Hi, we want to build a tethered camera crawler for small drain contractors. They lower it down a manhole, drive it along the bottom of a 200 to 300 mm sewer and look at joints and cracks. Three crews are waiting for the first units and after that we expect about 60 a year, so I don't want months of preparation before the first one drives.

One person has to lower it, so keep it under 12 kg. It has to turn into the pipe from the manhole, so no longer than 500 mm, tether fittings apart. In the pipe it should do at least 0.25 m/s and pull 40 N of tether drag on clean wet concrete. The camera must turn round the pipe any number of times at 60 degrees/s, and swing 135 degrees to either side of straight ahead at 45 degrees/s. It lives in sewage and grit: IP68, down to 10 m of water. Crews will wreck cameras, so a damaged camera unit must be swapped in the van without opening the drive end. Leave mountings for a skid at the front and for a side arm; we'll want both later.

The reel already exists. Its cable is 7 mm with a strength braid, and brings 48 V, a data pair and a video pair. Keep the steady draw to 70 W. If the crawler gets stuck, the crew winches it back with up to 1,500 N on that cable. If it noses off a step it lands on its camera: count on 900 N upward at the camera's rim, looking straight ahead.

# The design

## What the sewer asks

Three loads size the structure: 1,500 N on the cable, 900 N on the camera's rim, and 1 bar of water outside. Grip sizes the weight. Pulling 40 N at a friction of 0.6 takes 40 / (0.6 × 9.81) = 6.8 kg, while one person can lower 12 kg. I budget 8.4 kg, which pulls 49 N.

## Standing in a round pipe

The crawler is 132 mm wide on 115 mm tyres. A 200 mm pipe slopes about 40 degrees where the tyres touch it, a 300 mm pipe about 22, so the lugs taper at 30. In the 200 mm pipe the crawler stands 18 mm higher than on a flat floor. The camera's roll axis is then 17 mm below the pipe's centre; in 300 mm it is 75 mm below. A lifting arm would cure that, but needs another sealed joint, and the brief doesn't ask for a centred view.

## Choices that set the layout

| Choice | Taken | Alternative | Why it loses |
|---|---|---|---|
| Wheel motors | one per side, lengthwise | one per wheel | each drive is 124 mm long with its bevel pair; two need 248 mm between axles 189 mm apart |
| Drive to the front axle | spur gears 4.5 mm wide | toothed belt | 250 N of pull in a lane of 6 mm, about twice what a 3 mm pitch belt of that width usually takes |
| Body and lid | brass | aluminium | about 0.5 litre of metal, so 3 kg lighter; pull falls to 32 N |
| Wires to the head | slip ring | cable loop | must be unwound after a few turns |

## Two motors, four wheels

The motors are 88 mm long and the body 84 mm wide, so they can't lie across it. Each drives its rear axle by a 2:1 bevel pair, 120:1 in all, and the crawler steers by skidding. The pinion has two bearings of its own, so the gearbox carries torque only.

On each side, two axle gears of 24 teeth and five idlers of 33, module 1, span 28.5 + 4 × 33 + 28.5 = 189 mm. Seven gears turn both wheels the same way. The gear pins of both sides sit in one aluminium spine.

Each side gives 2 N m rated and 3 N m peak. The tyres slip at 49 N × 57.5 mm / 2 = 1.4 N m a side on a flat floor, so grip is the limit, not the motors.

## Axles that keep grit out

Each 10 mm axle runs in a brass cartridge with two lip seals back to back: the outer one holds water, the inner one gas. A PTFE washer keeps grit off them. The body is filled with nitrogen at 0.5 bar, but the inner lips keep it from the outer ones, which at 10 m may see the full 1 bar. Such seals usually take about 0.5, so a pressure type must be chosen, for the head too. The 33 mm cartridge bore also lets the 31 mm bevel wheel out, so an axle leaves as a unit.

## A head that turns without end

A fork rolls on a hollow spindle, and the camera pod swings between its cheeks. Both axes use a 16 mm, 200:1 gearmotor.

| Axis | Total ratio | Rated | Needed for weight |
|---|---|---|---|
| Roll | 611:1 | 0.5 N m | 1.3 kg × 10 mm off the axis = 0.13 N m |
| Swing | 800:1 | 0.3 N m | 0.3 kg × 10 mm = 0.03 N m |

The rest is for seal drag, which has to be measured. A knock could strip the gearboxes, so each pinion slips on its hub at 0.3 N m: 0.9 N m of roll, 1.2 N m of swing. A pin in an arc slot stops the swing just past 137 degrees, so the loom can't wind up.

The LEDs in two arcs round the lens take 0.73 A × 8.8 V = 6.4 W. A silicone pad leads their heat into the pod.

## A neck that comes apart in the van

The spindle's 30 mm flange seats in the nose. Two M8 cone-point screws from below draw it against a step, and a key lets it in one way up. Potted blind-mate connectors join as it slides in, so head and body each keep their own gas.

With 900 N at the rim, the neck's ball bearing takes 900 × 106.5 / 27.5 = 3.5 kN of its 3.7 kN. The seat sees 900 N × 161 mm = 145 N m. I estimate that two M6 screws would keep it closed to only 90 N m, or 560 N at the rim. Clamping force grows with the square of the thread's size, so two M8 at the same stress keep it closed to 90 × (8 / 6)² = 160 N m, or 990 N; above that, spigot and screws carry the rest. They need 2.4 times the torque of M6, and a nose 3 mm longer.

## Hauled back by the cable

The cable's braid is potted in a stainless cone that bears in a split clamp. From there the pull runs through link, arm and swivel to three M5 screws in the tail. The arm's shank sees 1,500 N × 52 mm / 400 mm³, about 200 MPa, in 7075-T6. Pins stop the swivel at 45 degrees, before the arm meets a tyre. A thin lead with slack runs on to the plug, so the connector carries no pull.

## Wires inside

A bent tray keeps gear grease off the main board, and its apron keeps the head's lead off the front gears. The pod's loom passes a trunnion with a 6.5 mm bore, one small plug after another. When the crawler is hauled back its motors generate, and a 22 ohm resistor takes 28² / 22 = 36 W in bursts.

## Pieces and how they are made

At 60 a year, and with crews waiting, nearly everything is cut from bar or plate. The tyre is the only piece with a mould.

| Pieces | Material | Process |
|---|---|---|
| Body, lid | brass C360 | milled |
| Wheel discs, hubs, cartridges | brass C360 | turned, milled, drilled |
| Tyres | natural rubber | moulded onto the discs |
| Axles, spindle, trunnions | stainless 420 | turned, hardened, ground; cones open the seals' lips |
| Idlers, axle gears, gear pins | 42CrMo4 | turned, gears hobbed; hardened, seats ground |
| Head pinions | 42CrMo4 | turned, hobbed |
| Roll gear, swing gears | brass C360 | turned, hobbed |
| Clutch hubs; clutch collars | phosphor bronze; stainless 303 | turned |
| Spine, motor brackets and flanges, swing mount | aluminium 6061-T6 | milled |
| Fork, pod, cheek covers | 6061-T6, anodised | milled; pivot bores reamed in line |
| Collar, bezel, sleeves, top plugs, retainer | 6061-T6, anodised | turned, milled |
| Roll carrier | 6061-T6 | turned, milled |
| Tray | aluminium 5052 | laser cut, bent |
| Light window | acrylic | turned, milled, polished |
| Tow arm, clamp halves | 7075-T6 | milled |
| Tow link | 42CrMo4 | milled, tempered |
| Tow eye; anchor, bush, spacers | stainless 303 | milled; turned |
| Grit washers; lamp pad | PTFE; silicone | turned; laser cut |
| Main, head and lamp boards | FR4 | placed, reflowed |

Motors, bevel gears, bearings, seals, slip ring, camera, sapphire window, connectors and valves are bought.

## Building and mending it

Connectors and motors go in first, then the gear cassette between the motors, then the four axle cartridges, whose tails enter the gears. Tray and board follow. The head is built, filled and tested alone, then plugged in before the lid closes. Notches in the hubs leave the cartridge screws within reach. Changing a motor is the long job: all four cartridges and the cassette come out.

## Check against the brief

| Target | Verdict |
|---|---|
| 200 to 300 mm pipe | met; the rolling head sweeps a 50.5 mm radius, clear of the wall |
| 500 mm long | met; 442 mm with the camera swung to its longest |
| Under 12 kg | met on the 8.4 kg budget; the pieces add up to nearer 9.8, so weigh the first unit |
| 0.25 m/s | met; 0.28 in the 200 mm pipe at 52 rpm |
| Pull 40 N | met at a friction of 0.6; a greasy pipe gives less |
| Endless roll, 135 degrees of swing | met |
| 60 and 45 degrees/s | to be tested with seal drag; above 0.37 N m of roll or 0.27 of swing it needs stronger motors |
| See joints and cracks | to be tested in a 300 mm pipe |
| 70 W steady | met by estimate at the 40 N pull; 40 N × 0.31 m/s = 12 W at the tyres takes about 27 W into the motors, and the head's limit of 12 V × 1.7 A adds 20 W, so about 53 W with converter loss. With both drives at their current limit it reaches 76 W or more, for as long as they push: the controller must cap the total, which isn't in the model yet |
| IP68, 10 m | open until the lip seals suit 1 bar, then to be tested; sewage's ammonia can crack bare C360, so settle a plating or another alloy |
| 1,500 N on the cable | to be tested; the arm's wall ahead of the swivel bush is only 2 mm; work out its stress and the swivel bolt's bending first |
| 900 N on the rim | not shown: the 10% in hand at the neck's seat is an estimate; work out the screws' clamping force, then test; the swing clutch slips at 1.2 N m / 29.5 mm = 41 N, so the pod swings up and the fork takes the blow at about the same reach. There the neck's bearing has only 5% in hand. Rolled a quarter turn, the pod can't swing away, so its pivots must be worked out for 900 N |
| Head swap | met; two screws, lid stays on |
| Existing 7 mm cable | met in size: 7.1 mm anchor bore, six poles for three pairs; ask the buyer whether the reel takes RS-485 and balanced video |
| Skid and side arm | skid met, with two M5 holes in the nose; the 11 mm bore in each flank is plain, so it places a side arm but can't hold it, and needs a thread or clamp |
| 60 a year | not shown; add up the machine hours per crawler |
| First units soon | not shown; get delivery dates for the tyre mould and the bought parts |

Other weak spots: there is no brake and no freewheel, so a dead crawler drags its gears, and skids if hauled fast.

design.py (build123d, millimetres) builds the pieces and their assembly, and ends with product, the parts list, where each made piece names the folder of its shop programs. Its other words: bodies: what moves as one, the first standing still; joins: how the copies of a body hold; joints: a tree, each at 0 in the pose drawn; flexible: thin and springy; stops: copies that meet at the end of a range; couples: gears, screws, belts and cables; rolls: how it runs on the floor; cables: drawn only; order: each copy with the way it comes from, and how far; show: about six seconds of the product at work; along: threaded on before the wire is fixed; in_place: wound, tied or threaded where it sits; yearly: how many are made in a year; spec: the ratings, loads, sizes and flows of such a product; drives: what moves each axis; tools: tool points with their payload. Part 1 of 4:

FILE: design.py
"""Four-wheel pipe inspection crawler: brass body, skid steering, rolling fork with a swinging camera pod."""
import functools
import math

from build123d import *


# ---------------------------------------------------------------- shop standards
PITCH = {2: 0.4, 2.5: 0.45, 3: 0.5, 4: 0.7, 5: 0.8, 6: 1, 8: 1, 14: 1, 16: 1.5}  # M8, M14 and M16 are fine threads
CLEAR = {2: 2.2, 2.5: 2.7, 3: 3.4, 4: 4.5, 5: 5.5, 6: 6.6}  # clearance holes
SINK = 2.24  # ISO 10642 head, in diameters
SINK_WAY = 6.2  # room for the small countersink beside a wall
TAP_ROOM = 1.6  # pitches of core hole under a thread
LEAD, LEAD_SMALL = 0.5, 0.3  # lead-in chamfers
SLIP, BOND, RUN, PRESS, SEAT = 0.02, 0.03, 0.04, 0.03, 0.006  # off the shaft for a slip, bonded or running fit, on it for a press fit or a bearing
CORD, GLAND_W, GLAND_H = 1.5, 2, 1.2  # O-ring cord and its groove
THIN_CORD, THIN_GLAND_W, THIN_GLAND_H = 1, 1.5, 0.75
LIP_PRESS = 0.4  # a shaft seal's lips are so much smaller than their track
DOWEL = 3
CAP_HEAD, PAN_HEAD = {2.5: 4.5, 3: 5.5, 4: 7, 5: 8.5, 6: 10}, {2: (4, 1.6), 3: (5.6, 2.4)}
CAP_KEY, SUNK_KEY, SET_KEY, SPANNER = {2.5: 2, 3: 2.5, 4: 3, 5: 4, 6: 5}, {2: 1.3, 2.5: 1.5, 3: 2, 5: 3}, {2: 0.9, 3: 1.5, 8: 4}, {5: 8, 6: 10}
INNER_RING = {(5, 13): 7.6, (10, 19): 12.9, (10, 22): 13.8, (20, 37): 25.4}  # of the ball bearings, by bore and outside

# ---------------------------------------------------------------- axes; heights in the body count from the axles
AXLE_Z = 57.5
WHEELBASE = 189
NECK_Z = 7
SWING_X = 250
TOW_X = -136
WHEEL_POSES, TYRE_POSE = (78, 70.5), 75  # rear and front wheel stand half a tooth apart, as their gears mesh
ROLL_POSE, SWING_POSE, TOW_POSE = -2, 8, 15
SWING_RANGE, TOW_RANGE = 135, 45

# ---------------------------------------------------------------- body and lid
TAIL, NOSE = -121, 130
BODY_L, BODY_X = NOSE - TAIL, (NOSE + TAIL) / 2
FLANK, BELLY, SEAM = 42, -28.5, 24.5
KEEL, LEDGE_EDGE = 8.5, 1  # chamfers under the body and along the ledges
LID_Y, LID_H, LID_SLOPE = 33.5, 25, 13
CHANNEL_X, CHANNEL_W, CHANNEL_Z, CHANNEL_R, CHANNEL_LIP = 15, 50, -4.5, 17, 4
LUG_W, LUG_Z, LUG_LIP, LUG_BORE = 20, 14, 2, 11
ROOM_BACK, ROOM_FRONT, ROOM_Y, ROOM_R = -112, 113, 23, 8.5  # opening under the lid
TAIL_WALL = ROOM_BACK - TAIL
DECK, SUMP, SUMP_BACK, RIB_Y = -18.5, -25.5, -64, 5  # floor of the gear room
CEILING, MOTOR_BAY_Y, SIDE_BAY_Y, BAY_R = 13.5, 32, 39, 22.5  # undercuts in the flanks
SIDE_BAY_END, SIDE_BAY_BREAK, SIDE_BAY_SILL = 59.5, -30, -7.5  # they keep clear of channel and axles
LID_SEAL_LAND = 2.2  # from the opening to the middle of the O-ring
LID_SCREWS = [(BODY_X + dx, y) for dx in (-75, 75) for y in (-29, 29)]
LID_SEAT, LID_COUNTERBORE, LID_THREAD = 6.5, 7.5, 6.6
LID_DOWELS, LID_DOWEL_DEPTH = [(-30, -30), (46, 30)], 4  # unevenly spaced, so that the lid fits one way only
LID_ROOMS = [(ROOM_Y, 1, 18.5), (19.5, 5, 22.5)]  # half width, step in at the back, height
NOSE_SCREWS, NOSE_THREAD = [(-29, 19), (29, 19)], 7.5  # they blank the holes for a skid
NECK_D, NECK_STEP, NECK_SEAL_D, NECK_SEAL_LEAD, NECK_STOP = 30, 118.8, 24, 0.8, 115  # stepped bore in the nose: the O-ring passes the screw holes without touching
NECK_LOCK_X, NECK_LOCK_ANGLES, NECK_LOCK = 123.3, (240, 300), (8, 16)  # two cone-point screws from below
NECK_LOCK_TIP, NECK_LOCK_PILOT, NECK_LOCK_DRAW = 2, (2, 3.5), 0.4  # their seats lie so far ahead of them, so that they draw the spindle's flange against the step
NECK_LOCK_WELL, NECK_LOCK_TOP, NECK_LOCK_MOUTH = 8.2, 27, 46  # their wells, from the neck's axis
NECK_KEY_X, NECK_KEY_L, NECK_KEY_PROUD, NECK_KEYWAY = 127.5, 6, 2, (3.1, 5)  # under the spigot, so that the head fits one way up
SOCKET_AT, VALVE_AT, VALVE_THREAD = (18.5, 5), (-18.5, 5), 8  # y, z in the tail
EYE_SCREWS, EYE_THREAD, EAR_SCREW, EAR_THREAD = [(-28, -13.5), (28, -13.5)], 9.5, (0, 18), 6.3
SPINE_SCREWS, SPINE_DOWELS, FLOOR_THREAD = [-80, -16, 16, 80], [-48, 48], 7.3
SPINE_DOWEL_DEPTH = 5

# ---------------------------------------------------------------- wheels
DISC_D, WHEEL_W, WHEEL_Y = 80, 21, 45
DISH_D, DISH_DEPTH, BOSS_D, BOSS_HOLE = 52, 3, 17, 7
WHEEL_PCD, WHEEL_COUNTERBORE, WHEEL_SCREW_HEAD = 36, 10.5, 4
RIM_BORE, WEB_Z, WEB_D, FACE_T = 74, 11.5, 56, 3  # back of the disc
TYRE_D, LUGS, TREAD_W, TREAD_EDGE = 115, 24, 7.5, 2.5
TYRE_ROOT_D, TYRE_SHOULDER_D, ROOT_SHOULDER_D, ROOT_FLAT, CROWN_FLAT = 105, 103, 94, 6.5, 10.5
CROWN_RADII = (3.5, 15, 3)  # inner shoulder, crown, outer shoulder

# ---------------------------------------------------------------- axles; places along them count from the middle plane
AXLE_D, TRACK_D, AXLE_START, AXLE_END = 10, 14, 8.8, 62.5
TRACK_LEAD = (12, 2.5)  # from this diameter, so long: the cone that opens the seals' lips, to DIN 3760
AXLE_BEARING, AXLE_BEARING_Y = (10, 22, 6), 37.5  # 6900; the axle's other bearing lies in its gear, on the spine
TRACK_Y = AXLE_BEARING_Y + AXLE_BEARING[2]
AXLE_SEAL, GRIT_T = (14, 22, 4), 0.8  # two back to back with grease between: the outer one holds the water, the inner one the gas
BORE_CLIP = (19.4, 23.2, 1)  # spiral retaining ring: inside, groove, thickness
AXLE_CLIP = (9.6, 1, 1.8, 3.3, 2.4)  # DIN 471 10 x 1: groove, thickness, width, lugs, gap
CLIP_PLAY = 0.1
HUB_Y, HUB_PIN_Y, DRIVE_PIN_Y, CROSS_PIN_L = 54.2, 59.3, 18.4, 16
HUB_D, HUB_BELL_D, HUB_BELL_Y = 45, 27, 49
HUB_NOTCH_W, HUB_NOTCH_ANGLE = 10, 61  # the cartridge's screws pass here, so the hub stays pinned to its axle
CARTRIDGE_D, CARTRIDGE_IN, CARTRIDGE_LIP_D = 33, 7, 19
CARTRIDGE_FLANGE_D, CARTRIDGE_FLANGE_T, CARTRIDGE_NOSE_D, CARTRIDGE_OUT = 49, 2.5, 26, 11.3
CARTRIDGE_PCD, CARTRIDGE_THREAD, CARTRIDGE_SEAL_Z = 40, 6.3, -3.5

# ---------------------------------------------------------------- wheel drive
MODULE, AXLE_TEETH, IDLER_TEETH, BACKLASH = 1, 24, 33, 0.08
IDLER_XS = [k * MODULE * IDLER_TEETH for k in range(-2, 3)]
PIN_XS = [-WHEELBASE / 2, *IDLER_XS, WHEELBASE / 2]
SPINE_T, SPINE_L, SPINE_TOP = 6, 200, 18.5
GEAR_BEARING, GEAR_BEARING_Y = (5, 13, 4), SPINE_T / 2  # 695
SPINE_RELIEF = (7.4, 15, 0.3)  # round each pin, for the bearing's outer ring
PIN_D, PIN_L, PIN_CLIP_Y = GEAR_BEARING[0], 16.6, GEAR_BEARING_Y + GEAR_BEARING[2]
PIN_CLIP = (4.8, 0.6, 1.1, 2.5, 0.8)  # DIN 471 5 x 0.6
GEAR_Y, GEAR_W, GEAR_LIP_D = 3.3, 4.5, 11
GEAR_SEAT_L = PIN_CLIP_Y - GEAR_Y
DOG_D, DOG_L, DOG_SLOT_W, DOG_SLOT_Z = 16, 17.5, 3.1, 13.4  # the axle gear's slotted hub, a close fit on the axle
BEVEL_TEETH, BEVEL_FACE, BEVEL_BACKLASH = (15, 30), 5, 0.12
BEVEL_WHEEL_BACK, BEVEL_WHEEL_END, BEVEL_WHEEL_HUB, BEVEL_PIN_Z = 10, 14.5, 18, 12.2  # from the cones' apex
BEVEL_POSES = (84, 96)  # right and left pinion, in mesh with the wheels as they stand
BEVEL_BEARING, BEVEL_SPACER_W, BEVEL_SPACER_D, BRACKET_SPACER_BORE = (10, 19, 5), 2, 12.6, 16.4  # two 6800 carry the pinion; the motor only turns it
BEVEL_PINION_BACK, BEVEL_PRESS = 17.5, 0.01  # its shoulder, from the apex; its shank is ground to m5
BEVEL_CLIP_Z = BEVEL_PINION_BACK + 2 * BEVEL_BEARING[2] + BEVEL_SPACER_W
BEVEL_PINION_END = BEVEL_CLIP_Z + 2.1
MOTOR_FLANGE_T, MOTOR_SPIGOT_L, MOTOR_SPIGOT_BORE = 4, 2.5, 17
MOTOR_APEX = BEVEL_CLIP_Z + MOTOR_SPIGOT_L + MOTOR_FLANGE_T  # from the motor's face to the apex
MOTOR_X, MOTOR_Y, SHAFT_FLAT = MOTOR_APEX - WHEELBASE / 2, 20.2, 0.5
DRIVE_MOTOR = dict(d=22, box=36, can=42, encoder=10, boss=(12, 2), shaft=(6, 15), pcd=17, holes=4, thread=2.5, deep=5)
BRACKET_W, BRACKET_TOP, BRACKET_R, BRACKET_LIP, FLANGE_SCREW_AT = 22, 13, 2, (17.4, 1), (8.2, 10.2)
FOOT_L, FOOT_W, FOOT_T, FOOT_SCREWS, FOOT_DOWELS = 47, 9, 6.5, [32.5, 39.5], [28, 44]  # from the motor's face
FOOT_DOWEL_L, FOOT_DOWEL_DEPTH = 14, 4.5  # they stand proud of the foot, to be drawn again
TRAY_T, TRAY_BACK, TRAY_FRONT, TRAY_Y, TRAY_TONGUE, TRAY_R = 1.5, -86, 46, 21, 6, 3  # the motors' leads come up beside its tongue
HOOD_BACK, HOOD_END, HOOD_Y = 70, 100.4, 17  # over the front axle's gears
APRON_ANGLE, APRON_L, APRON_BEND = 65, 19, 1.5  # bent down between those gears and the head's lead
STANDOFF_D, STANDOFF_L = 4.2, 8
BOARD_T = 1.6
MAIN_BOARD_X, MAIN_BOARD = -20, (130, 42)
MAIN_BOARD_HOLES = [(x, y) for x in (-45, 45) for y in (-16.5, 16.5)]
MAIN_PLUGS = {"tether": (-60.5, 0), "head": (60.5, 1), "right motor": (56.5, -13), "left motor": (56.5, 13), "dump resistor": (45.5, 8.8)}
DUMP_TAB, DUMP_BODY, DUMP_HOLE = (15.5, 10, 1.3), (9, 4.5), (3.6, 2.8)  # TO-220, under the spine's front screw
DESICCANT, DESICCANT_AT = (32, 11, 12), (62, 16)

# ---------------------------------------------------------------- neck; places along it count from the middle of the wheelbase
COLLAR_X, COLLAR_D, COLLAR_EDGE, COLLAR_SEAM_X = 143, 58, 2, 148  # at the seam the fork's boss begins
FORK_BACK_X = 157
COLLAR_HUB_X, COLLAR_HUB_D, COLLAR_ROOT_D, COLLAR_LIP_D = 131, 36, 48, 30.5
SPIGOT_D, SPIGOT_PLAY, SPIGOT_BORE, SPIGOT_END, SPIGOT_SEAL_X, SPIGOT_LOCK_X = 54, 0.1, 47, 184, 152, 180
NECK_SEAL, NECK_LEAD = (25, 32, 4), (22.5, 2.7)  # two back to back, and the cone that opens their lips, as on the axles
NECK_BEARING, NECK_BEARING_X = (20, 37, 9), 141  # 6904
NECK_BUSH, NECK_BUSH_PLAY = (16, 18, 10), 0.03  # on the spindle's tip; with the bearing it takes 950 N across the bezel
ROLL_GEAR_X = NECK_BEARING_X + NECK_BEARING[2]
SPINDLE_NOSE_X, SPINDLE_SEAL_X, SPINDLE_STEP_X, SPINDLE_TIP_X, SPINDLE_END = 115.2, 116.9, 130.5, 157, 178
SPINDLE_BORE, SPINDLE_MOUTH, SPINDLE_MOUTH_X, ROLL_GEAR_BORE, SLIP_RING_SEAT = 9, 18.5, 122, 17, 12.5
# Socket and plug mate as the head is pushed in. Both are potted and have an O-ring, so body and head each keep their own gas
NOSE_SOCKET = dict(thread=10, pitch=0.75, flat=4.6, length=4.2, flange=(14.5, 1.5), gland=(10.7, 13.3), well=(7, 2), shell=(9, 7.3), mate=(7, 3.3), nut=(12, 2))
HEAD_PLUG = dict(flange=1.5, nose=3.2, tail=7, seal=2.5, pcd=13.6)
SPINDLE_CLIP = (16.2, 1, 2.3, 3.8, 3.3)  # DIN 471 17 x 1
KEY_D, KEY_L, KEY_TOP, KEYWAY_TOP = 2, 3, 9.6, 9.9
FINE_MODULE, FINE_BACKLASH, FINE_W = 0.5, 0.05, 3  # head gears
PINION_TEETH, ROLL_TEETH, SWING_IDLER_TEETH, SWING_TEETH = 18, 55, 58, 72
ROLL_GEAR_BOSS = (23, 0.5)  # one each side: the teeth stand clear of the bearing's shield and of the clutch's springs
ROLL_CENTRES = FINE_MODULE * (PINION_TEETH + ROLL_TEETH) / 2
HEAD_MOTOR = dict(d=16, box=26.5, can=17, encoder=3, boss=(5, 1.5), shaft=(3, 10), pcd=11, holes=2, thread=2, deep=3.5)  # four stages
MOTOR_PLATE_T, ROLL_MOTOR_X = 2, 161.4
CARRIER_BORE, CARRIER_NOTCH_W, CARRIER_EYE, CARRIER_MOTOR_W, CARRIER_SCREW_W = 33, 17, 17, 16.4, 6
CARRIER_PCD, CARRIER_ANGLES, CARRIER_THREAD = 42, (90, 210, 330), 5.3
CLUTCH_WAY_D, MOTOR_WAY_D = 12, 17  # notches in the spigot
SLIP_RING = dict(d=12.4, body=18, rotor=(5.5, 5))
HOME_MAGNET, HOME_R = (3, 1), 4.6
HEAD_BOARD_D, HEAD_BOARD_W, HEAD_BOARD_PCD, SPACER_L, SMALL_THREAD = 46, 43, 36, 3, 4.1  # its flats clear the collar's screws
HEAD_BOARD_SLOT = 5.7  # open to the motor's notch, so that the slip ring's lead goes in with its plug on
HEAD_PLUGS = {"slip ring": (-10.5, 12.5), "roll motor": (-13, -10.5), "swing motor": (13, -10.5), "pod": (10.5, 12.5), "angle sensor": (0, 16.5)}
CLUTCH_Z, CLUTCH_D, CLUTCH_PITCH, CLUTCH_THREAD_L = 2.2, 5, 0.5, 3.8  # slip clutch, from the motor's face
CLUTCH_COLLAR, CLUTCH_FLATS, CLUTCH_SCREW = (10, 3.2), 9, (2, 3)  # a nut: it is set on the bench until the greased pinion slips at 0.3 N m, then locked
DISC_SPRING, DISC_SPRING_H = (5.2, 10, 0.5), 0.6  # DIN 2093 A 10, 0.75 high when free; two nested pairs in series give 530 N
PINION_W, CLUTCH_FLANGE = 2.6, (7, 0.7)
SPRING_PAIR_H = DISC_SPRING_H + DISC_SPRING[2]
PINION_Z = CLUTCH_Z + CLUTCH_COLLAR[1] + 2 * SPRING_PAIR_H

# ---------------------------------------------------------------- fork; its origin lies on the swing axis
FORK_Y, FORK_R, FORK_EDGE, FORK_CORNER = 42, 30.5, 2.5, 8.5
FORK_BACK, FORK_BOSS = FORK_BACK_X - SWING_X, COLLAR_SEAM_X - SWING_X
GAP_Y, GAP_X, GAP_R = 30, -34, 6
STEP_X, STEP_DEPTH, STEP_R, BROW_X = -83.5, 0.5, 2, -37.5
INNER_EDGE_ENDS, INNER_EDGE_R = (-32.5, -22.5), 5.8  # the cheeks' inner chamfer runs out above and below
SCOOP_R = 41  # room for the bezel as it swings
COVER_R, COVER_SPAN, COVER_T, COVER_PLAY = 26.5, 55, 2, 0.1
COVER_SCREW_R, COVER_SCREW_DX, COVER_SINK, COVER_THREAD = 23.3, 21.2, 5.6, 6.8
COVER_SCREWS = [(dx, z) for dx in (-COVER_SCREW_DX, COVER_SCREW_DX) for z in (-COVER_SCREW_R, COVER_SCREW_R)] + [(k * (COVER_SPAN / 2 + COVER_SCREW_R), 0) for k in (-1, 1)]
POCKET_R, POCKET_Y, COVER_SEAL_R = 19, 36, 20.55  # gear and wire pockets
FORK_BORE_END, FORK_ROOM_END, FORK_ROOM_TOP, FORK_ROOM_R = -62, -43, 18.5, 6.5
ENCODER_WAY_D, ENCODER_WAY_END = 16, -41.5  # for the end of the roll motor
PLUG_X, PLUG_Y, PLUG_D, PLUG_HEAD = -50.5, 10.7, 19.5, 3
PLUG_DISH, PLUG_WELL_D, PLUG_WELL = 1.2, 9.5, 4.5
PLUG_L, PLUG_THREAD, PLUG_RELIEF, PLUG_GLAND_D, PLUG_HEX, PLUG_HEX_DEPTH = 12, 14, 2, 17.6, 8, 3
HEAD_VALVE = dict(thread=5, tail=4, head=(7.5, 4))  # one in each plug: dry gas goes in at one and out at the other
HEAD_DESICCANT, HEAD_DESICCANT_AT = (22, 10, 3.5), (-45, -12)  # in the left cheek
SWING_IDLER_X = -FINE_MODULE * (SWING_TEETH + SWING_IDLER_TEETH) / 2
SWING_MOTOR_X = SWING_IDLER_X - FINE_MODULE * (SWING_IDLER_TEETH + PINION_TEETH) / 2
SWING_MOTOR_Y, SWING_GEAR_Y = 28.8, 36.6
MOUNT_D, MOUNT_BORE, MOUNT_SPAN, MOUNT_T, MOUNT_PCD, MOUNT_THREAD = 19, 16, 12.5, 2, 24.6, 4.7
SWING_PIN_D, SWING_PIN_L, SWING_PIN_DEPTH, SWING_IDLER_BOSS = 4, 8, 4.5, (8, 0.5)
STOP_R, STOP_D, STOP_L, STOP_TOP, STOP_SLOT_W, STOP_SLOT_DEPTH, STOP_ANGLE = 14.5, 2, 6, 38, 2.6, 1.8, 137  # a pin in the fork, a slot in the swing gear
WIRE_WAY_AT, WIRE_WAY_D = (-54, 7), 12
SLEEVE_D, SLEEVE_FACE_Y, SLEEVE_FLANGE, SLEEVE_RING_Y = 23, 29.4, (33, 1.2), 32.5
SLEEVE_NOSE_D, SLEEVE_TIP, SLEEVE_BORE = 20, 24.1, 10.6  # in the pod's recess it makes a labyrinth before the seals
SLEEVE_PCD, SLEEVE_THREAD, JACK, GEAR_JACK_R = 27.2, 3.4, 2, 10.7  # sleeve and swing gear each have two tapped holes to be jacked off by
SWING_BEARING = (10, 19, 5)  # 6800
SWING_SEAL, SWING_SEAL_Y = (10, 17, 3), 27.8  # two back to back, as on the axles
TRUNNION_D, TRUNNION_Y, TRUNNION_COLLAR_D, TRUNNION_BORE = 10, 16.6, 12.8, 6.5
TRUNNION_LEAD, TRUNNION_FLAT, TRUNNION_RING_Y = (9, 1.2), (4.5, 20.5), 21.8  # the flat's distance from the axis and its end; an O-ring seals the trunnion in the pod
ANGLE_MAGNET, ANGLE_MAGNET_Y, WIRE_MOUTH = (12, 18, 1.2), 36.5, 1.5  # the trunnion's mouth is flared for the loom
ANGLE_SENSOR, ANGLE_SENSOR_AT = (6, 3, 1.6), (0, -11.1)  # beside the magnet's rim; its two axes are trimmed to match

# ---------------------------------------------------------------- pod; z runs along the line of sight from the swing axis
POD_W, POD_R, POD_BACK, POD_FRONT, POD_EDGE = 58, 9, -17.5, 13, 3
FLANGE_FRONT, BEZEL_D, BEZEL_FRONT, BEZEL_EDGE = 16.5, 57, 29.5, (54, 3.5)  # its edge is a cone: to this diameter, so long
POD_SCREW_PITCH, POD_THREAD = 48, 7.3
LENS_MOUTH_D, LENS_HOLE_D = 27, 21.4
ARC_R, ARC_W, ARC_SPAN, ARC_T, ARC_SLOT_W = 21, 7, 124, 2, 5.4
POD_SPIGOT_D, POD_SPIGOT_END, POD_SEAL_Z = 52, 19.5, 16
POD_ROOM_D, POD_ROOM_X, POD_ROOM_R, POD_SHELF, POD_WELL_Y, POD_FLOOR = 46, 16.5, 4.5, -1, 10.5, -14.5
POD_RECESS_D, POD_RECESS_X, POD_LOCK_X, POD_LOCK_WELL, POD_LOCK_TOP = 21, 23.6, 18.9, 3.2, 11
WINDOW, WINDOW_Z, WINDOW_SEAT, WINDOW_LEAD = (24, 2), 23.4, 25.5, 0.2  # it bears on the bezel; its O-ring lies round its rim, in a gland that the retainer closes
BEZEL_HUB_D, LIGHT_RING_Z, LIGHT_RING_PLAY = 33, 24.4, 0.2  # the light window is one ring behind the face, on two O-rings
RETAINER_Z, RETAINER_BORE, RETAINER_PCD = 21.5, 19, 29.4
LAMP_BOARD, LAMP_SCREW_R, LAMPS, LAMP_PLUGS = (20, 51), 20.5, 12, {"lamp": (0, 14.5), "thermistor": (0, -14.5)}
LAMP_PAD_T = 0.5  # squeezed to 0.4; it takes the lamp's heat to the pod
CAMERA_BOARD, CAMERA_PITCH, CAMERA_HOLDER, CAMERA_LENS, CAMERA_PLUG = 32, 27, (18, 10), (14, 18.5), (4.3, 5, 2.9)  # the holder carries the focus drive; JST SH, 3 poles

# ---------------------------------------------------------------- tow gear; outlines run from the swivel and the axle height
EYE_BAR, EYE_W, EAR_T = (6, 68), 14, 7
EYE_FOOT, EYE_BAR_TOP, EYE_TOP, EYE_JAW = -27.5, -7.5, 12.5, (-21.5, 6.5)  # the wide jaw takes the tether's pitching moment
EYE_SOLE, SWIVEL_STOP, SWIVEL_STOP_REACH = (-9, 22, 4), (5, 14), 15  # two pins in the eye's sole keep the arm off the tyres
SWIVEL_BUSH_D, ARM_HEEL, ARM_PLAY = 8, 6, 0.2
SWIVEL_D, LINK_HOLE = 6.2, 5.2
ARM_T, ARM_EDGE = 13, 3
POST_PIN, POST_PIN_AT, ELBOW_PIN, ELBOW_PIN_AT = (3, 24), (96, 20), (4, 16), (92, 7)  # their left ends
ARM_FOOT, ARM_TOP = EYE_JAW[0] + ARM_PLAY, EYE_JAW[1] - ARM_PLAY
POST_AT, POST_LEAN, POST_W, POST_THREAD, POST_TAPPED, POST_STUD_L = (89.5, 38), 20, 13, 11, 12.5, 22
ARM_BACK = [(58, ARM_FOOT, 40), (110, 8, 19)]
ARM_FRONT = [(94, 14, 7), (55, -7, 25), (ARM_T / 2, -7, 6.5), (ARM_T / 2, ARM_TOP)]
LINK_D, LINK_T, LINK_EYE, LINK_EYE_R = 15, 5, (17.5, -6), 5
CLAMP_AT, CLAMP_SLOPE, CLAMP_T, CLAMP_GAP, CLAMP_EDGE, CLAMP_CORNER = (134, 16), 20, 7.5, 0.3, 1, 1.5
CLAMP_OUTLINE = [(0, -6.5), (10, -9.5), (23, -9.5), (29.5, 1, 6), (38.5, 6.5, 3), (38.5, 16.5, 3), (33, 20), (23, 19), (0, 8.5)]
CLAMP_SCREWS, CLAMP_BACK_SCREW, CLAMP_COUNTERBORE, CLAMP_WASHER = [(18.5, 8.5), (9, 7.8)], (19.5, -6), (6, 3), (5.3, 10, 1)
TETHER_D, BOOT_D, BOOT_L = 7, 11, 36
ANCHOR_D, ANCHOR_SHOULDER, ANCHOR_FRONT, ANCHOR_TAIL = 11, 3, 16, (9, 12)  # along the clamp from its rear end
ANCHOR_NECK_D, ANCHOR_SEAT_L = ANCHOR_TAIL[0] + 0.1, ANCHOR_FRONT - ANCHOR_SHOULDER + 0.2  # its seat in the clamp
ANCHOR_CONE, ANCHOR_THROAT_X = (5.5, 9.6), -2  # the tether's aramid braid is spread and potted in this cone
LEAD_D, LEAD_BEND, LEAD_WAY = 5, 15, (22.5, 0.5, 6)  # the lead to the plug leaves by a notch in the left half
SOCKET = dict(thread=16, flange=(20, 4), tail=TAIL_WALL, mate=(12, 8))  # M12 circular connector
TETHER_PLUG = dict(d=17, length=44, ring=(20, 32), gland=9)  # its coupling sleeve reaches past the tow eye
VALVE = dict(hexagon=(12, 3), tail=8, stem=(7.7, 10), cap=(10, 12))  # Vg 8 tyre valve stem

UP, DOWN = (Align.CENTER, Align.CENTER, Align.MIN), (Align.CENTER, Align.CENTER, Align.MAX)
SIDES, FLIP, TO_X = (-1, 1), Rot(180, 0, 0), Rot(0, 90, 0)


# ================================================================ sketches and features
def polar(radius, angle):
    return radius * math.cos(math.radians(angle)), radius * math.sin(math.radians(angle))


def outline(*corners):
    """A polygon through (x, y); a third number rounds that corner."""
    with BuildSketch() as sketch:
        with BuildLine():
            Polyline(*[corner[:2] for corner in corners], close=True)
        make_face()
        for x, y, radius in [corner for corner in corners if len(corner) > 2]:
            fillet(sketch.vertices().sort_by_distance((x, y, 0))[0], radius)
    return sketch.sketch


def half_section(*corners):
    """Half the section of a turned piece through (diameter, z); a third number chamfers that corner."""
    places, points = [Vector(corner[0] / 2, corner[1]) for corner in corners], []
    for k, (corner, place) in enumerate(zip(corners, places)):
        beside = (places[k - 1], places[(k + 1) % len(places)])
        points += [place + (other - place).normalized() * corner[2] for other in beside] if len(corner) > 2 else [place]
    return Plane.XZ * outline(*[(point.X, point.Y) for point in points])


def groove(d, floor_d, z, width):
    """Corners of a groove about z, for a half section that runs upward."""
    return [(d, z - width / 2), (floor_d, z - width / 2), (floor_d, z + width / 2), (d, z + width / 2)]


def flank_angle(module, teeth, backlash, radius):
    """Half the thickness of a 20 degree involute tooth at this radius, in degrees."""
    involute = lambda angle: math.tan(angle) - angle
    pressure, pitch = math.radians(20), module * teeth / 2
    at_radius = math.acos(min(1, pitch * math.cos(pressure) / radius))
    return math.degrees((math.pi * module / 2 - backlash) / (2 * pitch) + involute(pressure) - involute(at_radius))


@functools.cache
def gear_outline(module, teeth, backlash):
    """Spur teeth, the first on +x."""
    root, tip = module * (teeth / 2 - 1.25), module * (teeth / 2 + 1)
    start = max(root, module * teeth / 2 * math.cos(math.radians(20)))
    flank = [(r, flank_angle(module, teeth, backlash, r)) for r in (start + (tip - start) * f for f in (0, 0.12, 0.35, 0.65, 1))]
    foot, land, step = flank[0][1], flank[-1][1], 360 / teeth
    with BuildLine() as tooth:
        for way in (-1, 1):
            Spline(*[polar(r, way * half) for r, half in flank])
            if start > root:
                Line(polar(root, way * foot), polar(start, way * foot))
        CenterArc((0, 0), tip, -land, 2 * land)
        CenterArc((0, 0), root, foot, step - 2 * foot)
    return Face(Wire([edge.rotate(Axis.Z, k * step) for k in range(teeth) for edge in tooth.edges()]))


def meshed(phase, teeth, other_teeth, toward):
    """How far a gear is turned that lies in the direction toward from one that is turned by phase."""
    return toward + 180 + (180 - teeth * (phase - toward)) / other_teeth


def drilled(d, depth):
    Cylinder(d / 2, depth, align=DOWN, mode=Mode.SUBTRACT)


def coned(d, hole):
    """A 90 degree countersink or lead-in of diameter d on a hole."""
    Cone(hole / 2, d / 2, (d - hole) / 2, align=DOWN, mode=Mode.SUBTRACT)


def bored(d, depth, lead=LEAD_SMALL):
    drilled(d, depth)
    coned(d + 2 * lead, d)


def tapped(size, depth):
    drilled(size, depth)
    drilled(size - PITCH[size], depth + TAP_ROOM * PITCH[size])


def countersunk(size, depth):
    drilled(CLEAR[size], depth)
    coned(SINK * size, CLEAR[size])


def cross_hole(d, z, length):
    """A hole along x through the axis."""
    with Locations((0, 0, z)):
        Cylinder(d / 2, length, rotation=(0, 90, 0), mode=Mode.SUBTRACT)


def radial(angle, radius, z):
    """A place round the z axis that looks outward."""
    return Rot(0, 0, angle) * Pos(radius, 0, z) * TO_X


def flatted(d, flat):
    """A circle with a flat on +x, so far from its centre."""
    with BuildSketch() as sketch:
        Circle(d / 2)
        with Locations((flat, 0)):
            Rectangle(d, d, align=(Align.MIN, Align.CENTER), mode=Mode.SUBTRACT)
    return sketch.sketch


def notch(spot, width, length):
    """Round at this spot, and running out along +x."""
    with BuildSketch() as sketch, Locations((spot[0] + length / 2, spot[1])):
        SlotCenterToCenter(length, width)
    return sketch.sketch


def facing(side, y):
    """The plane at y on the right (-1) or left (1), looking outward, with its y up."""
    return Plane((0, side * y, 0), x_dir=(-side, 0, 0), z_dir=(0, side, 0))


def on_face(side, *places):
    """(x, z) places as they lie on facing(side)."""
    return [(-side * x, z) for x, z in places]


def back_face(x):
    return Plane((x, 0, 0), x_dir=(0, 1, 0), z_dir=(-1, 0, 0))


def motor_holes(motor):
    return [polar(motor["pcd"] / 2, 360 * k / motor["holes"] + (45 if motor["holes"] == 4 else 0)) for k in range(motor["holes"])]


def slot_between(x0, x1, half_width, radius):
    with BuildSketch() as sketch:
        with Locations(((x0 + x1) / 2, 0)):
            RectangleRounded(x1 - x0, 2 * half_width, radius)
    return sketch.sketch


def plain_ring(bore, d, width, edge=LEAD_SMALL):
    with BuildPart() as ring:
        revolve(half_section((bore, 0, edge), (d, 0, edge), (d, width, edge), (bore, width, edge)), Axis.Z)
    return ring.part


# ================================================================ body and lid
CARTRIDGE_SCREWS = [polar(CARTRIDGE_PCD / 2, 45 + 90 * k) for k in range(4)]
BRACKET_SCREWS, BRACKET_DOWELS = ([(MOTOR_X - dx, side * MOTOR_Y) for side in SIDES for dx in holes] for holes in (FOOT_SCREWS, FOOT_DOWELS))
NOSE_AXIS = Pos(Z=NECK_Z) * Plane.YZ.location  # z runs forward, y up
SIDE_BAYS = [(-SIDE_BAY_END, SIDE_BAY_END, DECK, SIDE_BAY_SILL), (-SIDE_BAY_END, SIDE_BAY_BREAK, SIDE_BAY_SILL, CEILING)]  # from, to, floor, roof


def opening(grow=0):
    return slot_between(ROOM_BACK - grow, ROOM_FRONT + grow, ROOM_Y + grow, ROOM_R + grow)


def sump(side):
    return Pos(0, side * (ROOM_Y + RIB_Y) / 2) * slot_between(SUMP_BACK, ROOM_FRONT, (ROOM_Y - RIB_Y) / 2, ROOM_R)


def nose_keyway():
    return Rot(0, 0, 90) * notch((-NECK_D / 2 - NECK_KEY_PROUD, 0), NECK_KEYWAY[0], NECK_D / 4)


def nose_socket_hole():
    return flatted(NOSE_SOCKET["thread"] + 0.1, NOSE_SOCKET["flat"] + 0.05)


def flank_channel():
    """The U round the accessory lug, about its middle, open at the top."""
    half, lug, over = CHANNEL_W / 2, LUG_W / 2, SEAM + 2 * CHANNEL_LIP
    left = [(-half - 2 * CHANNEL_LIP, over), (-half - 2 * CHANNEL_LIP, SEAM), (-half, SEAM, CHANNEL_LIP), (-half, CHANNEL_Z, CHANNEL_R)]
    with BuildSketch() as sketch:
        add(outline(*left, *[(-x, *rest) for x, *rest in reversed(left)]))
        add(outline((-lug, LUG_Z), (lug, LUG_Z), (lug, SEAM, LUG_LIP), (-lug, SEAM, LUG_LIP)), mode=Mode.SUBTRACT)
        with Locations((0, LUG_Z)):
            Circle(lug, mode=Mode.SUBTRACT)
    return sketch.sketch


def make_body():
    with BuildPart() as body:
        with Locations((BODY_X, 0, BELLY)):
            Box(BODY_L, 2 * FLANK, SEAM - BELLY, align=UP)
        chamfer(body.edges().group_by(Axis.Z)[0], KEEL)
        chamfer(body.edges().filter_by(Axis.X).group_by(Axis.Z)[-1], LEDGE_EDGE)
        # gear room with its sumps, and the bays under the ledges
        extrude(Pos(Z=DECK) * opening(), SEAM - DECK, mode=Mode.SUBTRACT)
        extrude(Pos(Z=DECK) * slot_between(ROOM_BACK, ROOM_FRONT, MOTOR_BAY_Y, BAY_R), CEILING - DECK, mode=Mode.SUBTRACT)
        for x0, x1, floor, roof in SIDE_BAYS:
            extrude(Pos(Z=floor) * slot_between(x0 - BAY_R, x1 + BAY_R, SIDE_BAY_Y, BAY_R), roof - floor, mode=Mode.SUBTRACT)
        for side in (-1, 1):
            extrude(Pos(Z=SUMP) * sump(side), DECK - SUMP, mode=Mode.SUBTRACT)
        # seat of the lid
        seal = opening(LID_SEAL_LAND + GLAND_W / 2) - opening(LID_SEAL_LAND - GLAND_W / 2)
        extrude(Pos(Z=SEAM - GLAND_H) * seal, GLAND_H, dir=(0, 0, 1), mode=Mode.SUBTRACT)
        with Locations(Plane.XY.offset(SEAM)):
            with Locations(*LID_SCREWS):
                tapped(4, LID_THREAD)
            with Locations(*LID_DOWELS):
                bored(DOWEL, LID_DOWEL_DEPTH)
        # seats of the spine and the motor brackets
        with Locations(Plane.XY.offset(DECK)):
            with Locations(*[(x, 0) for x in SPINE_SCREWS], *BRACKET_SCREWS):
                tapped(3, FLOOR_THREAD)
            with Locations(*[(x, 0) for x in SPINE_DOWELS]):
                bored(DOWEL, SPINE_DOWEL_DEPTH)
            with Locations(*BRACKET_DOWELS):
                bored(DOWEL, FOOT_DOWEL_DEPTH)
        # flanks: channel, lug and axle bores
        for side in (-1, 1):
            extrude(facing(side, LID_Y) * Pos(-side * CHANNEL_X, 0) * flank_channel(), FLANK - LID_Y, dir=(0, side, 0), mode=Mode.SUBTRACT)
            with Locations(facing(side, FLANK)):
                with Locations(*on_face(side, (CHANNEL_X, LUG_Z))):
                    bored(LUG_BORE, FLANK - LID_Y)
                with Locations((-WHEELBASE / 2, 0), (WHEELBASE / 2, 0)):
                    bored(CARTRIDGE_D, FLANK, LEAD)
                    with Locations(*CARTRIDGE_SCREWS):
                        tapped(3, CARTRIDGE_THREAD)
        # nose: the head's seat with its keyway, socket and screws
        with Locations(NOSE_AXIS * Pos(Z=NOSE)):
            bored(NECK_D, NOSE - NECK_STEP, LEAD)
        with Locations(NOSE_AXIS * Pos(Z=NECK_STEP)):
            bored(NECK_SEAL_D, NECK_STEP - NECK_STOP, NECK_SEAL_LEAD)
        extrude(NOSE_AXIS * Pos(Z=NOSE) * nose_keyway(), NECK_KEYWAY[1], dir=(-1, 0, 0), mode=Mode.SUBTRACT)
        extrude(NOSE_AXIS * Pos(Z=NECK_STOP) * nose_socket_hole(), NECK_STOP - ROOM_FRONT, dir=(-1, 0, 0), mode=Mode.SUBTRACT)
        with Locations(*[NOSE_AXIS * radial(angle, NECK_LOCK_MOUTH, NECK_LOCK_X) for angle in NECK_LOCK_ANGLES]):
            drilled(NECK_LOCK_WELL, NECK_LOCK_MOUTH - NECK_LOCK_TOP)
            drilled(NECK_LOCK[0], NECK_LOCK_MOUTH - NECK_SEAL_D / 2)
        with Locations(Plane.YZ.offset(NOSE)), Locations(*NOSE_SCREWS):
            tapped(5, NOSE_THREAD)
        # tail: connector, fill valve and tow eye
        with Locations(back_face(TAIL)):
            for (y, z), size in ((SOCKET_AT, SOCKET["thread"]), (VALVE_AT, VALVE_THREAD)):
                with Locations((y, -z)):
                    drilled(size, TAIL_WALL + ROOM_R)
            with Locations(*[(y, -z) for y, z in EYE_SCREWS]):
                tapped(5, EYE_THREAD)
            with Locations((EAR_SCREW[0], -EAR_SCREW[1])):
                tapped(5, EAR_THREAD)
    return body.part


def lid_room(half_width, step):
    return slot_between(ROOM_BACK + step, ROOM_FRONT, half_width, ROOM_R)


def make_lid():
    with BuildPart() as lid:
        with Locations((BODY_X, 0, 0)):
            Box(BODY_L, 2 * LID_Y, LID_H, align=UP)
        chamfer(lid.edges().group_by(Axis.Z)[-1], LID_SLOPE)
        for half_width, step, height in LID_ROOMS:
            extrude(lid_room(half_width, step), height, mode=Mode.SUBTRACT)
        with Locations(Plane.XY.offset(LID_H)), Locations(*LID_SCREWS):
            drilled(LID_COUNTERBORE, LID_H - LID_SEAT)
            drilled(CLEAR[4], LID_H)
        with Locations(*[Location((x, y, 0), (180, 0, 0)) for x, y in LID_DOWELS]):
            bored(DOWEL + 0.1, LID_DOWEL_DEPTH + 1)
    return lid.part


# ================================================================ wheels and axles
DISH_Z = WHEEL_W - DISH_DEPTH
HUB_FACE_Y = WHEEL_Y + WEB_Z
AXLE_PIN_YS = (DRIVE_PIN_Y, MOTOR_Y + BEVEL_PIN_Z, HUB_PIN_Y)


def make_wheel_disc():
    with BuildPart() as disc:
        revolve(half_section((RIM_BORE, 0, LEAD), (DISC_D, 0), (DISC_D, WHEEL_W), (DISH_D, WHEEL_W, LEAD), (DISH_D, DISH_Z), (BOSS_D, DISH_Z, LEAD_SMALL),
                             (BOSS_D, WEB_Z, LEAD), (RIM_BORE, WEB_Z)), Axis.Z)
        with BuildSketch(Plane.XY.offset(WEB_Z)):
            Circle(RIM_BORE / 2)
            Circle(WEB_D / 2, mode=Mode.SUBTRACT)
        extrude(amount=WHEEL_W - FACE_T - WEB_Z, mode=Mode.SUBTRACT)
        with Locations(Plane.XY.offset(DISH_Z)):
            with PolarLocations(WHEEL_PCD / 2, 2):
                drilled(WHEEL_COUNTERBORE, WHEEL_SCREW_HEAD)
                drilled(CLEAR[6], DISH_Z - WEB_Z)
            with PolarLocations(WHEEL_PCD / 2, 2, 90):
                drilled(5, DISH_Z - WEB_Z)  # M5, to jack the wheel off its hub
    return disc.part


def make_tyre():
    inner, crown, outer = CROWN_RADII
    heel = ROOT_SHOULDER_D / 2 - TREAD_EDGE - 1
    with BuildPart() as lug:
        extrude(Plane.XZ * outline((heel, 0), (TYRE_D / 2, 0, inner), (TYRE_D / 2, CROWN_FLAT, crown), (TYRE_SHOULDER_D / 2, WHEEL_W, outer), (heel, WHEEL_W)), TREAD_W / 2, both=True)
        fillet([edge for edge in lug.edges() if abs(edge.center().Y) > TREAD_W / 4 and edge.center().X > heel + 0.1], TREAD_EDGE)
    with BuildPart() as tyre:
        revolve(half_section((DISC_D, 0), (TYRE_ROOT_D, 0), (TYRE_ROOT_D, ROOT_FLAT), (ROOT_SHOULDER_D, WHEEL_W), (DISC_D, WHEEL_W)), Axis.Z)
        with PolarLocations(0, LUGS):
            add(lug.part)
    return tyre.part


def hub_notches():
    return [Rot(0, 0, HUB_NOTCH_ANGLE + 90 * k) * notch((CARTRIDGE_PCD / 2, 0), HUB_NOTCH_W, HUB_NOTCH_W) for k in range(4)]


def make_hub():
    end = WHEEL_Y + WHEEL_W
    with BuildPart() as hub:
        revolve(half_section((HUB_BELL_D, HUB_BELL_Y, LEAD), (HUB_D, HUB_BELL_Y, LEAD), (HUB_D, HUB_FACE_Y, LEAD), (BOSS_D - RUN, HUB_FACE_Y), (BOSS_D - RUN, end, LEAD),
                             (BOSS_HOLE, end, LEAD), (BOSS_HOLE, AXLE_END + LEAD), (AXLE_D, AXLE_END + LEAD), (AXLE_D, HUB_Y, LEAD_SMALL), (HUB_BELL_D, HUB_Y)), Axis.Z)
        with Locations(Plane.XY.offset(HUB_FACE_Y)), PolarLocations(WHEEL_PCD / 2, 2):
            drilled(6, HUB_FACE_Y - HUB_BELL_Y)
        for sketch in hub_notches():
            extrude(Pos(Z=HUB_BELL_Y) * sketch, HUB_FACE_Y - HUB_BELL_Y, dir=(0, 0, 1), mode=Mode.SUBTRACT)
        cross_hole(DOWEL, HUB_PIN_Y, BOSS_D)
    return hub.part


def make_axle():
    """The seals' track is hardened and plunge-ground."""
    floor, thickness = AXLE_CLIP[:2]
    clip_y = AXLE_BEARING_Y - (thickness + CLIP_PLAY) / 2
    with BuildPart() as axle:
        below, *bottom, _ = groove(AXLE_D - SLIP, floor, clip_y, thickness + CLIP_PLAY)
        revolve(half_section((0, AXLE_START), (AXLE_D - SLIP, AXLE_START, LEAD), below, *bottom, (AXLE_D + SEAT, AXLE_BEARING_Y), (AXLE_D + SEAT, TRACK_Y),
                             (TRACK_LEAD[0], TRACK_Y), (TRACK_D, TRACK_Y + TRACK_LEAD[1]), (TRACK_D, HUB_Y, LEAD_SMALL), (AXLE_D - SLIP, HUB_Y), (AXLE_D - SLIP, AXLE_END, LEAD), (0, AXLE_END)), Axis.Z)
        for y in AXLE_PIN_YS:
            cross_hole(DOWEL, y, TRACK_D)
    return axle.part

def make_cartridge():
    """The bearing goes in from the inner end, the seals from the outer one."""
    seat, spigot, width = TRACK_Y - FLANK, CARTRIDGE_D - RUN, BORE_CLIP[2] + CLIP_PLAY
    clip, seals = groove(AXLE_BEARING[1], BORE_CLIP[1], AXLE_BEARING_Y - FLANK - width / 2, width), CARTRIDGE_OUT - 2 * AXLE_SEAL[2]
    with BuildPart() as cartridge:
        revolve(half_section((AXLE_BEARING[1], -CARTRIDGE_IN, LEAD_SMALL), (spigot, -CARTRIDGE_IN, LEAD), *groove(spigot, CARTRIDGE_D - 2 * GLAND_H, CARTRIDGE_SEAL_Z, GLAND_W), (spigot, 0),
                             (CARTRIDGE_FLANGE_D, 0, LEAD_SMALL), (CARTRIDGE_FLANGE_D, CARTRIDGE_FLANGE_T, LEAD_SMALL), (CARTRIDGE_NOSE_D, CARTRIDGE_FLANGE_T),
                             (CARTRIDGE_NOSE_D, CARTRIDGE_OUT, LEAD), (AXLE_SEAL[1], CARTRIDGE_OUT, LEAD), (AXLE_SEAL[1], seals), (CARTRIDGE_LIP_D, seals), (CARTRIDGE_LIP_D, seat),
                             (AXLE_BEARING[1], seat), *clip[::-1]), Axis.Z)
        with Locations(Plane.XY.offset(CARTRIDGE_FLANGE_T)), Locations(*CARTRIDGE_SCREWS):
            countersunk(3, CARTRIDGE_FLANGE_T)
    return cartridge.part


def make_grit_washer():
    return plain_ring(TRACK_D + 0.1, CARTRIDGE_NOSE_D, GRIT_T, 0.1)


# ================================================================ wheel drive
def spine_relief():
    with BuildSketch() as sketch:
        Circle(SPINE_RELIEF[1] / 2)
        Circle(SPINE_RELIEF[0] / 2, mode=Mode.SUBTRACT)
    return sketch.sketch


def make_spine():
    with BuildPart() as spine:
        Box(SPINE_L, SPINE_T, SPINE_TOP - DECK)
        for side in (-1, 1):
            with Locations(facing(side, SPINE_T / 2)), Locations(*[(x, 0) for x in PIN_XS]):
                bored(PIN_D, SPINE_T / 2)
            for x in PIN_XS:
                extrude(facing(side, SPINE_T / 2) * Pos(x, 0) * spine_relief(), SPINE_RELIEF[2], dir=(0, -side, 0), mode=Mode.SUBTRACT)
        with Locations(*[(x, 0, SPINE_TOP) for x in SPINE_SCREWS]):
            drilled(CLEAR[3], SPINE_TOP - DECK)
        with Locations(*[Location((x, 0, DECK), (180, 0, 0)) for x in SPINE_DOWELS]):
            bored(DOWEL + 0.05, SPINE_DOWEL_DEPTH + 1)
    return spine.part


def make_gear_pin():
    floor, thickness = PIN_CLIP[:2]
    width, journal = thickness + CLIP_PLAY, PIN_D - SEAT
    with BuildPart() as pin:
        revolve(half_section((0, -PIN_L / 2), (journal, -PIN_L / 2, LEAD_SMALL), *groove(journal, floor, -PIN_CLIP_Y - width / 2, width), (journal, -SPINE_T / 2),
                             (PIN_D + PRESS, LEAD_SMALL - SPINE_T / 2), (PIN_D + PRESS, SPINE_T / 2 - LEAD_SMALL), (journal, SPINE_T / 2),
                             *groove(journal, floor, PIN_CLIP_Y + width / 2, width), (journal, PIN_L / 2, LEAD_SMALL), (0, PIN_L / 2)), Axis.Z)
    return pin.part


def make_idler():
    with BuildPart() as gear:
        extrude(gear_outline(MODULE, IDLER_TEETH, BACKLASH), GEAR_W, dir=(0, 0, 1))
        with Locations(FLIP):
            bored(GEAR_BEARING[1] - 2 * SEAT, GEAR_SEAT_L)
            drilled(GEAR_LIP_D, GEAR_W)
    return gear.part


def make_axle_gear():
    with BuildPart() as gear:
        extrude(gear_outline(MODULE, AXLE_TEETH, BACKLASH), GEAR_W, dir=(0, 0, 1))
        revolve(half_section((0, GEAR_W), (DOG_D + 2 * LEAD, GEAR_W), (DOG_D, GEAR_W + LEAD), (DOG_D, DOG_L, LEAD), (0, DOG_L)), Axis.Z)
        with Locations((0, 0, DOG_L)):
            bored(AXLE_D, DOG_L, LEAD)
        with BuildSketch(Plane.YZ):  # the slot for the axle's cross pin; its round floor starts no crack in the quench
            with Locations((0, DOG_L)):
                SlotOverall(2 * (DOG_L - DOG_SLOT_Z), DOG_SLOT_W, rotation=90)
        extrude(amount=DOG_D, both=True, mode=Mode.SUBTRACT)
        with Locations(FLIP):
            bored(GEAR_BEARING[1] - 2 * SEAT, GEAR_SEAT_L)
    return gear.part


def bevel_rim(teeth, mate, height, scale=1):
    """(diameter, z) on a bevel gear's back cone, at a height over the pitch cone; scale shrinks it toward the apex."""
    cone, length = math.atan2(teeth, mate), MODULE * math.hypot(teeth, mate) / 2
    return 2 * scale * (length * math.sin(cone) + height * math.cos(cone)), scale * (length * math.cos(cone) - height * math.sin(cone))


def bevel_space(teeth, mate, scale):
    """Section of the space between two bevel teeth."""
    virtual, one = teeth * math.hypot(teeth, mate) / mate, []
    for radius in (MODULE * (virtual / 2 + height) for height in (-1.25, -0.5, 0.3, 1.3)):
        across, along = polar(radius, 90 - 180 / virtual + flank_angle(MODULE, virtual, BEVEL_BACKLASH, radius))
        d, z = bevel_rim(teeth, mate, along - MODULE * virtual / 2, scale)
        one.append((d / 2, scale * across, z))
    other = [(x, -y, z) for x, y, z in one]
    with BuildLine() as line:
        Spline(*one)
        Line(one[-1], other[-1])
        Spline(*other)
        Line(other[0], one[0])
    return Face(line.wire())


def bevel_gear(teeth, mate, back, end, hub_d, bore, *grooves):
    """A straight bevel gear with its apex at the origin and a tooth on +x."""
    toe = 1 - 2 * BEVEL_FACE / (MODULE * math.hypot(teeth, mate))
    front, heel = bevel_rim(teeth, mate, -1.5 * MODULE, toe), bevel_rim(teeth, mate, -1.5 * MODULE)
    with BuildPart() as space:
        loft([bevel_space(teeth, mate, toe - 0.1), bevel_space(teeth, mate, 1.1)], ruled=True)
    with BuildPart() as gear:
        revolve(half_section((bore, front[1]), front, bevel_rim(teeth, mate, MODULE, toe), bevel_rim(teeth, mate, MODULE), heel, (heel[0], back), (hub_d, back),
                             *grooves, (hub_d, end, LEAD), (bore, end, LEAD_SMALL)), Axis.Z)
        with PolarLocations(0, teeth, 180 / teeth):
            add(space.part, mode=Mode.SUBTRACT)
    return gear.part


def make_bevel_wheel():
    blank = bevel_gear(BEVEL_TEETH[1], BEVEL_TEETH[0], BEVEL_WHEEL_BACK, BEVEL_WHEEL_END, BEVEL_WHEEL_HUB, AXLE_D)
    with BuildPart() as gear:
        add(blank)
        cross_hole(DOWEL, BEVEL_PIN_Z, BEVEL_WHEEL_HUB)
    return gear.part


def make_bevel_pinion():
    """Its shoulder sets the mounting distance; the motor's shaft floats in its D bore."""
    (floor, thickness), journal, bore = AXLE_CLIP[:2], BEVEL_BEARING[0] + BEVEL_PRESS, DRIVE_MOTOR["shaft"][0] + SLIP
    clip = groove(journal, floor, BEVEL_CLIP_Z + (thickness + CLIP_PLAY) / 2, thickness + CLIP_PLAY)
    blank = bevel_gear(*BEVEL_TEETH, BEVEL_PINION_BACK, BEVEL_PINION_END, journal, bore, *clip)
    with BuildPart() as gear:
        add(blank)
        with Locations((bore / 2 - SHAFT_FLAT + SLIP, 0, BEVEL_PINION_BACK)):
            Box(2 * SHAFT_FLAT, 2 * bore / 3, BEVEL_PINION_END - BEVEL_PINION_BACK, align=(Align.MIN, Align.CENTER, Align.MIN))  # the flat of its D bore
    return gear.part


def make_pinion_spacer():
    return plain_ring(BEVEL_BEARING[0] + 0.1, BEVEL_SPACER_D, BEVEL_SPACER_W, 0.2)


def make_bracket_spacer():
    return plain_ring(BRACKET_SPACER_BORE, BEVEL_BEARING[1] - 0.1, BEVEL_SPACER_W, 0.2)


BRACKET_FRONT = MOTOR_APEX - BEVEL_PINION_BACK + BRACKET_LIP[1]
FLANGE_SCREWS = [(x * FLANGE_SCREW_AT[0], y * FLANGE_SCREW_AT[1]) for x in SIDES for y in SIDES]


def bracket_outline():
    return outline((-BRACKET_W / 2, DECK), (BRACKET_W / 2, DECK), (BRACKET_W / 2, BRACKET_TOP, BRACKET_R), (-BRACKET_W / 2, BRACKET_TOP, BRACKET_R))


def motor_flange_outline():
    return slot_between(-BRACKET_W / 2, BRACKET_W / 2, BRACKET_TOP, BRACKET_R)


def make_motor_bracket():
    """The pinion's bearing block. Its origin is the middle of the motor's face, with the shaft along +z and y up."""
    length, foot_top = BRACKET_FRONT - MOTOR_FLANGE_T, lambda *zs: [Location((0, DECK + FOOT_T, z), (-90, 0, 0)) for z in zs]
    with BuildPart() as bracket:
        extrude(Pos(Z=MOTOR_FLANGE_T) * bracket_outline(), length, dir=(0, 0, 1))
        with Locations((0, DECK + FOOT_T / 2, BRACKET_FRONT)):
            Box(FOOT_W, FOOT_T, FOOT_L - BRACKET_FRONT, align=UP)
        with Locations(Pos(Z=MOTOR_FLANGE_T) * FLIP):
            bored(BEVEL_BEARING[1], length - BRACKET_LIP[1])
            drilled(BRACKET_LIP[0], length)
            with Locations(*FLANGE_SCREWS):
                drilled(CLEAR[2.5], length)
        with Locations(*foot_top(*FOOT_SCREWS)):
            drilled(CLEAR[3], FOOT_T)
        with Locations(*foot_top(*FOOT_DOWELS)):
            drilled(DOWEL + SLIP, FOOT_T)
    return bracket.part


def make_motor_flange():
    """Centres the motor in the bracket's bore; its spigot takes the pinion's thrust."""
    spigot, end = BEVEL_BEARING[1] - SLIP, MOTOR_FLANGE_T + MOTOR_SPIGOT_L
    with BuildPart() as flange:
        extrude(motor_flange_outline(), MOTOR_FLANGE_T)
        revolve(half_section((MOTOR_SPIGOT_BORE, MOTOR_FLANGE_T), (spigot, MOTOR_FLANGE_T), (spigot, end), (MOTOR_SPIGOT_BORE, end)), Axis.Z)
        with Locations(Plane.XY.offset(MOTOR_FLANGE_T)):
            drilled(DRIVE_MOTOR["boss"][0], MOTOR_FLANGE_T)
            with Locations(*FLANGE_SCREWS):
                drilled(2.5, MOTOR_FLANGE_T)
            with Locations(*motor_holes(DRIVE_MOTOR)):
                countersunk(DRIVE_MOTOR["thread"], MOTOR_FLANGE_T)
                Cylinder(SINK_WAY / 2, MOTOR_SPIGOT_L, align=UP, mode=Mode.SUBTRACT)
    return flange.part


STANDOFFS = [(MAIN_BOARD_X + x, y) for x, y in MAIN_BOARD_HOLES]


def tray_outline(end, corner=()):
    right = [(TRAY_BACK, -TRAY_Y), (TRAY_FRONT, -TRAY_Y), (TRAY_FRONT, -TRAY_TONGUE), (HOOD_BACK, -TRAY_TONGUE), (HOOD_BACK, -HOOD_Y)]
    right = [*[(x, y, TRAY_R) for x, y in right], (end, -HOOD_Y, *corner)]
    return outline(*right, *[(x, -y, *rest) for x, y, *rest in reversed(right)])


def make_tray():
    """Keeps the gears' grease off the board, and its apron keeps the head's lead off the gears."""
    bend = Axis((HOOD_END, 0, -APRON_BEND), (0, 1, 0))
    apron = Pos(X=HOOD_END) * outline((0, HOOD_Y), (0, -HOOD_Y), (APRON_L, -HOOD_Y, TRAY_R), (APRON_L, HOOD_Y, TRAY_R))
    with BuildPart() as tray:
        extrude(tray_outline(HOOD_END), TRAY_T, dir=(0, 0, 1))
        revolve(tray.faces().sort_by(Axis.X)[-1], bend, APRON_ANGLE)
        extrude(apron.rotate(bend, APRON_ANGLE), TRAY_T, dir=Vector(0, 0, 1).rotate(Axis.Y, APRON_ANGLE))
        with Locations(Plane.XY.offset(TRAY_T)):
            with Locations(*[(x, 0) for x in SPINE_SCREWS]):
                drilled(CLEAR[3], TRAY_T)
            with Locations(*STANDOFFS):
                drilled(STANDOFF_D, TRAY_T)
    return tray.part


def make_main_board():
    with BuildPart() as board:
        with BuildSketch():
            RectangleRounded(*MAIN_BOARD, 3)
            with Locations(*MAIN_BOARD_HOLES):
                Circle(1.6, mode=Mode.SUBTRACT)
        extrude(amount=BOARD_T)
    return board.part


# ================================================================ neck and head roll; z runs forward, y up
ROLL_GEAR_L = 2 * ROLL_GEAR_BOSS[1] + FINE_W
KEY_X = ROLL_GEAR_X + ROLL_GEAR_L / 2
CARRIER_SCREWS = [polar(CARRIER_PCD / 2, angle) for angle in CARRIER_ANGLES]
HEAD_BOARD_HOLES = [(-HEAD_BOARD_PCD / 2, 0), (HEAD_BOARD_PCD / 2, 0)]
CARRIER_L, CARRIER_MOTOR_Z = SPINDLE_END - ROLL_GEAR_X, ROLL_MOTOR_X - ROLL_GEAR_X
HEAD_PLUG_SCREWS = [polar(HEAD_PLUG["pcd"] / 2, angle) for angle in (45, 225)]
NECK_KEY_PLACE, KEY_PLACE = radial(270, NECK_D / 2, NECK_KEY_X), radial(90, ROLL_GEAR_BORE / 2, KEY_X)
KEY_DEPTH = ROLL_GEAR_BORE / 2 + KEY_L - KEY_TOP
NECK_LOCK_SEATS = [radial(angle, NECK_D / 2, NECK_LOCK_X + NECK_LOCK_DRAW) for angle in NECK_LOCK_ANGLES]
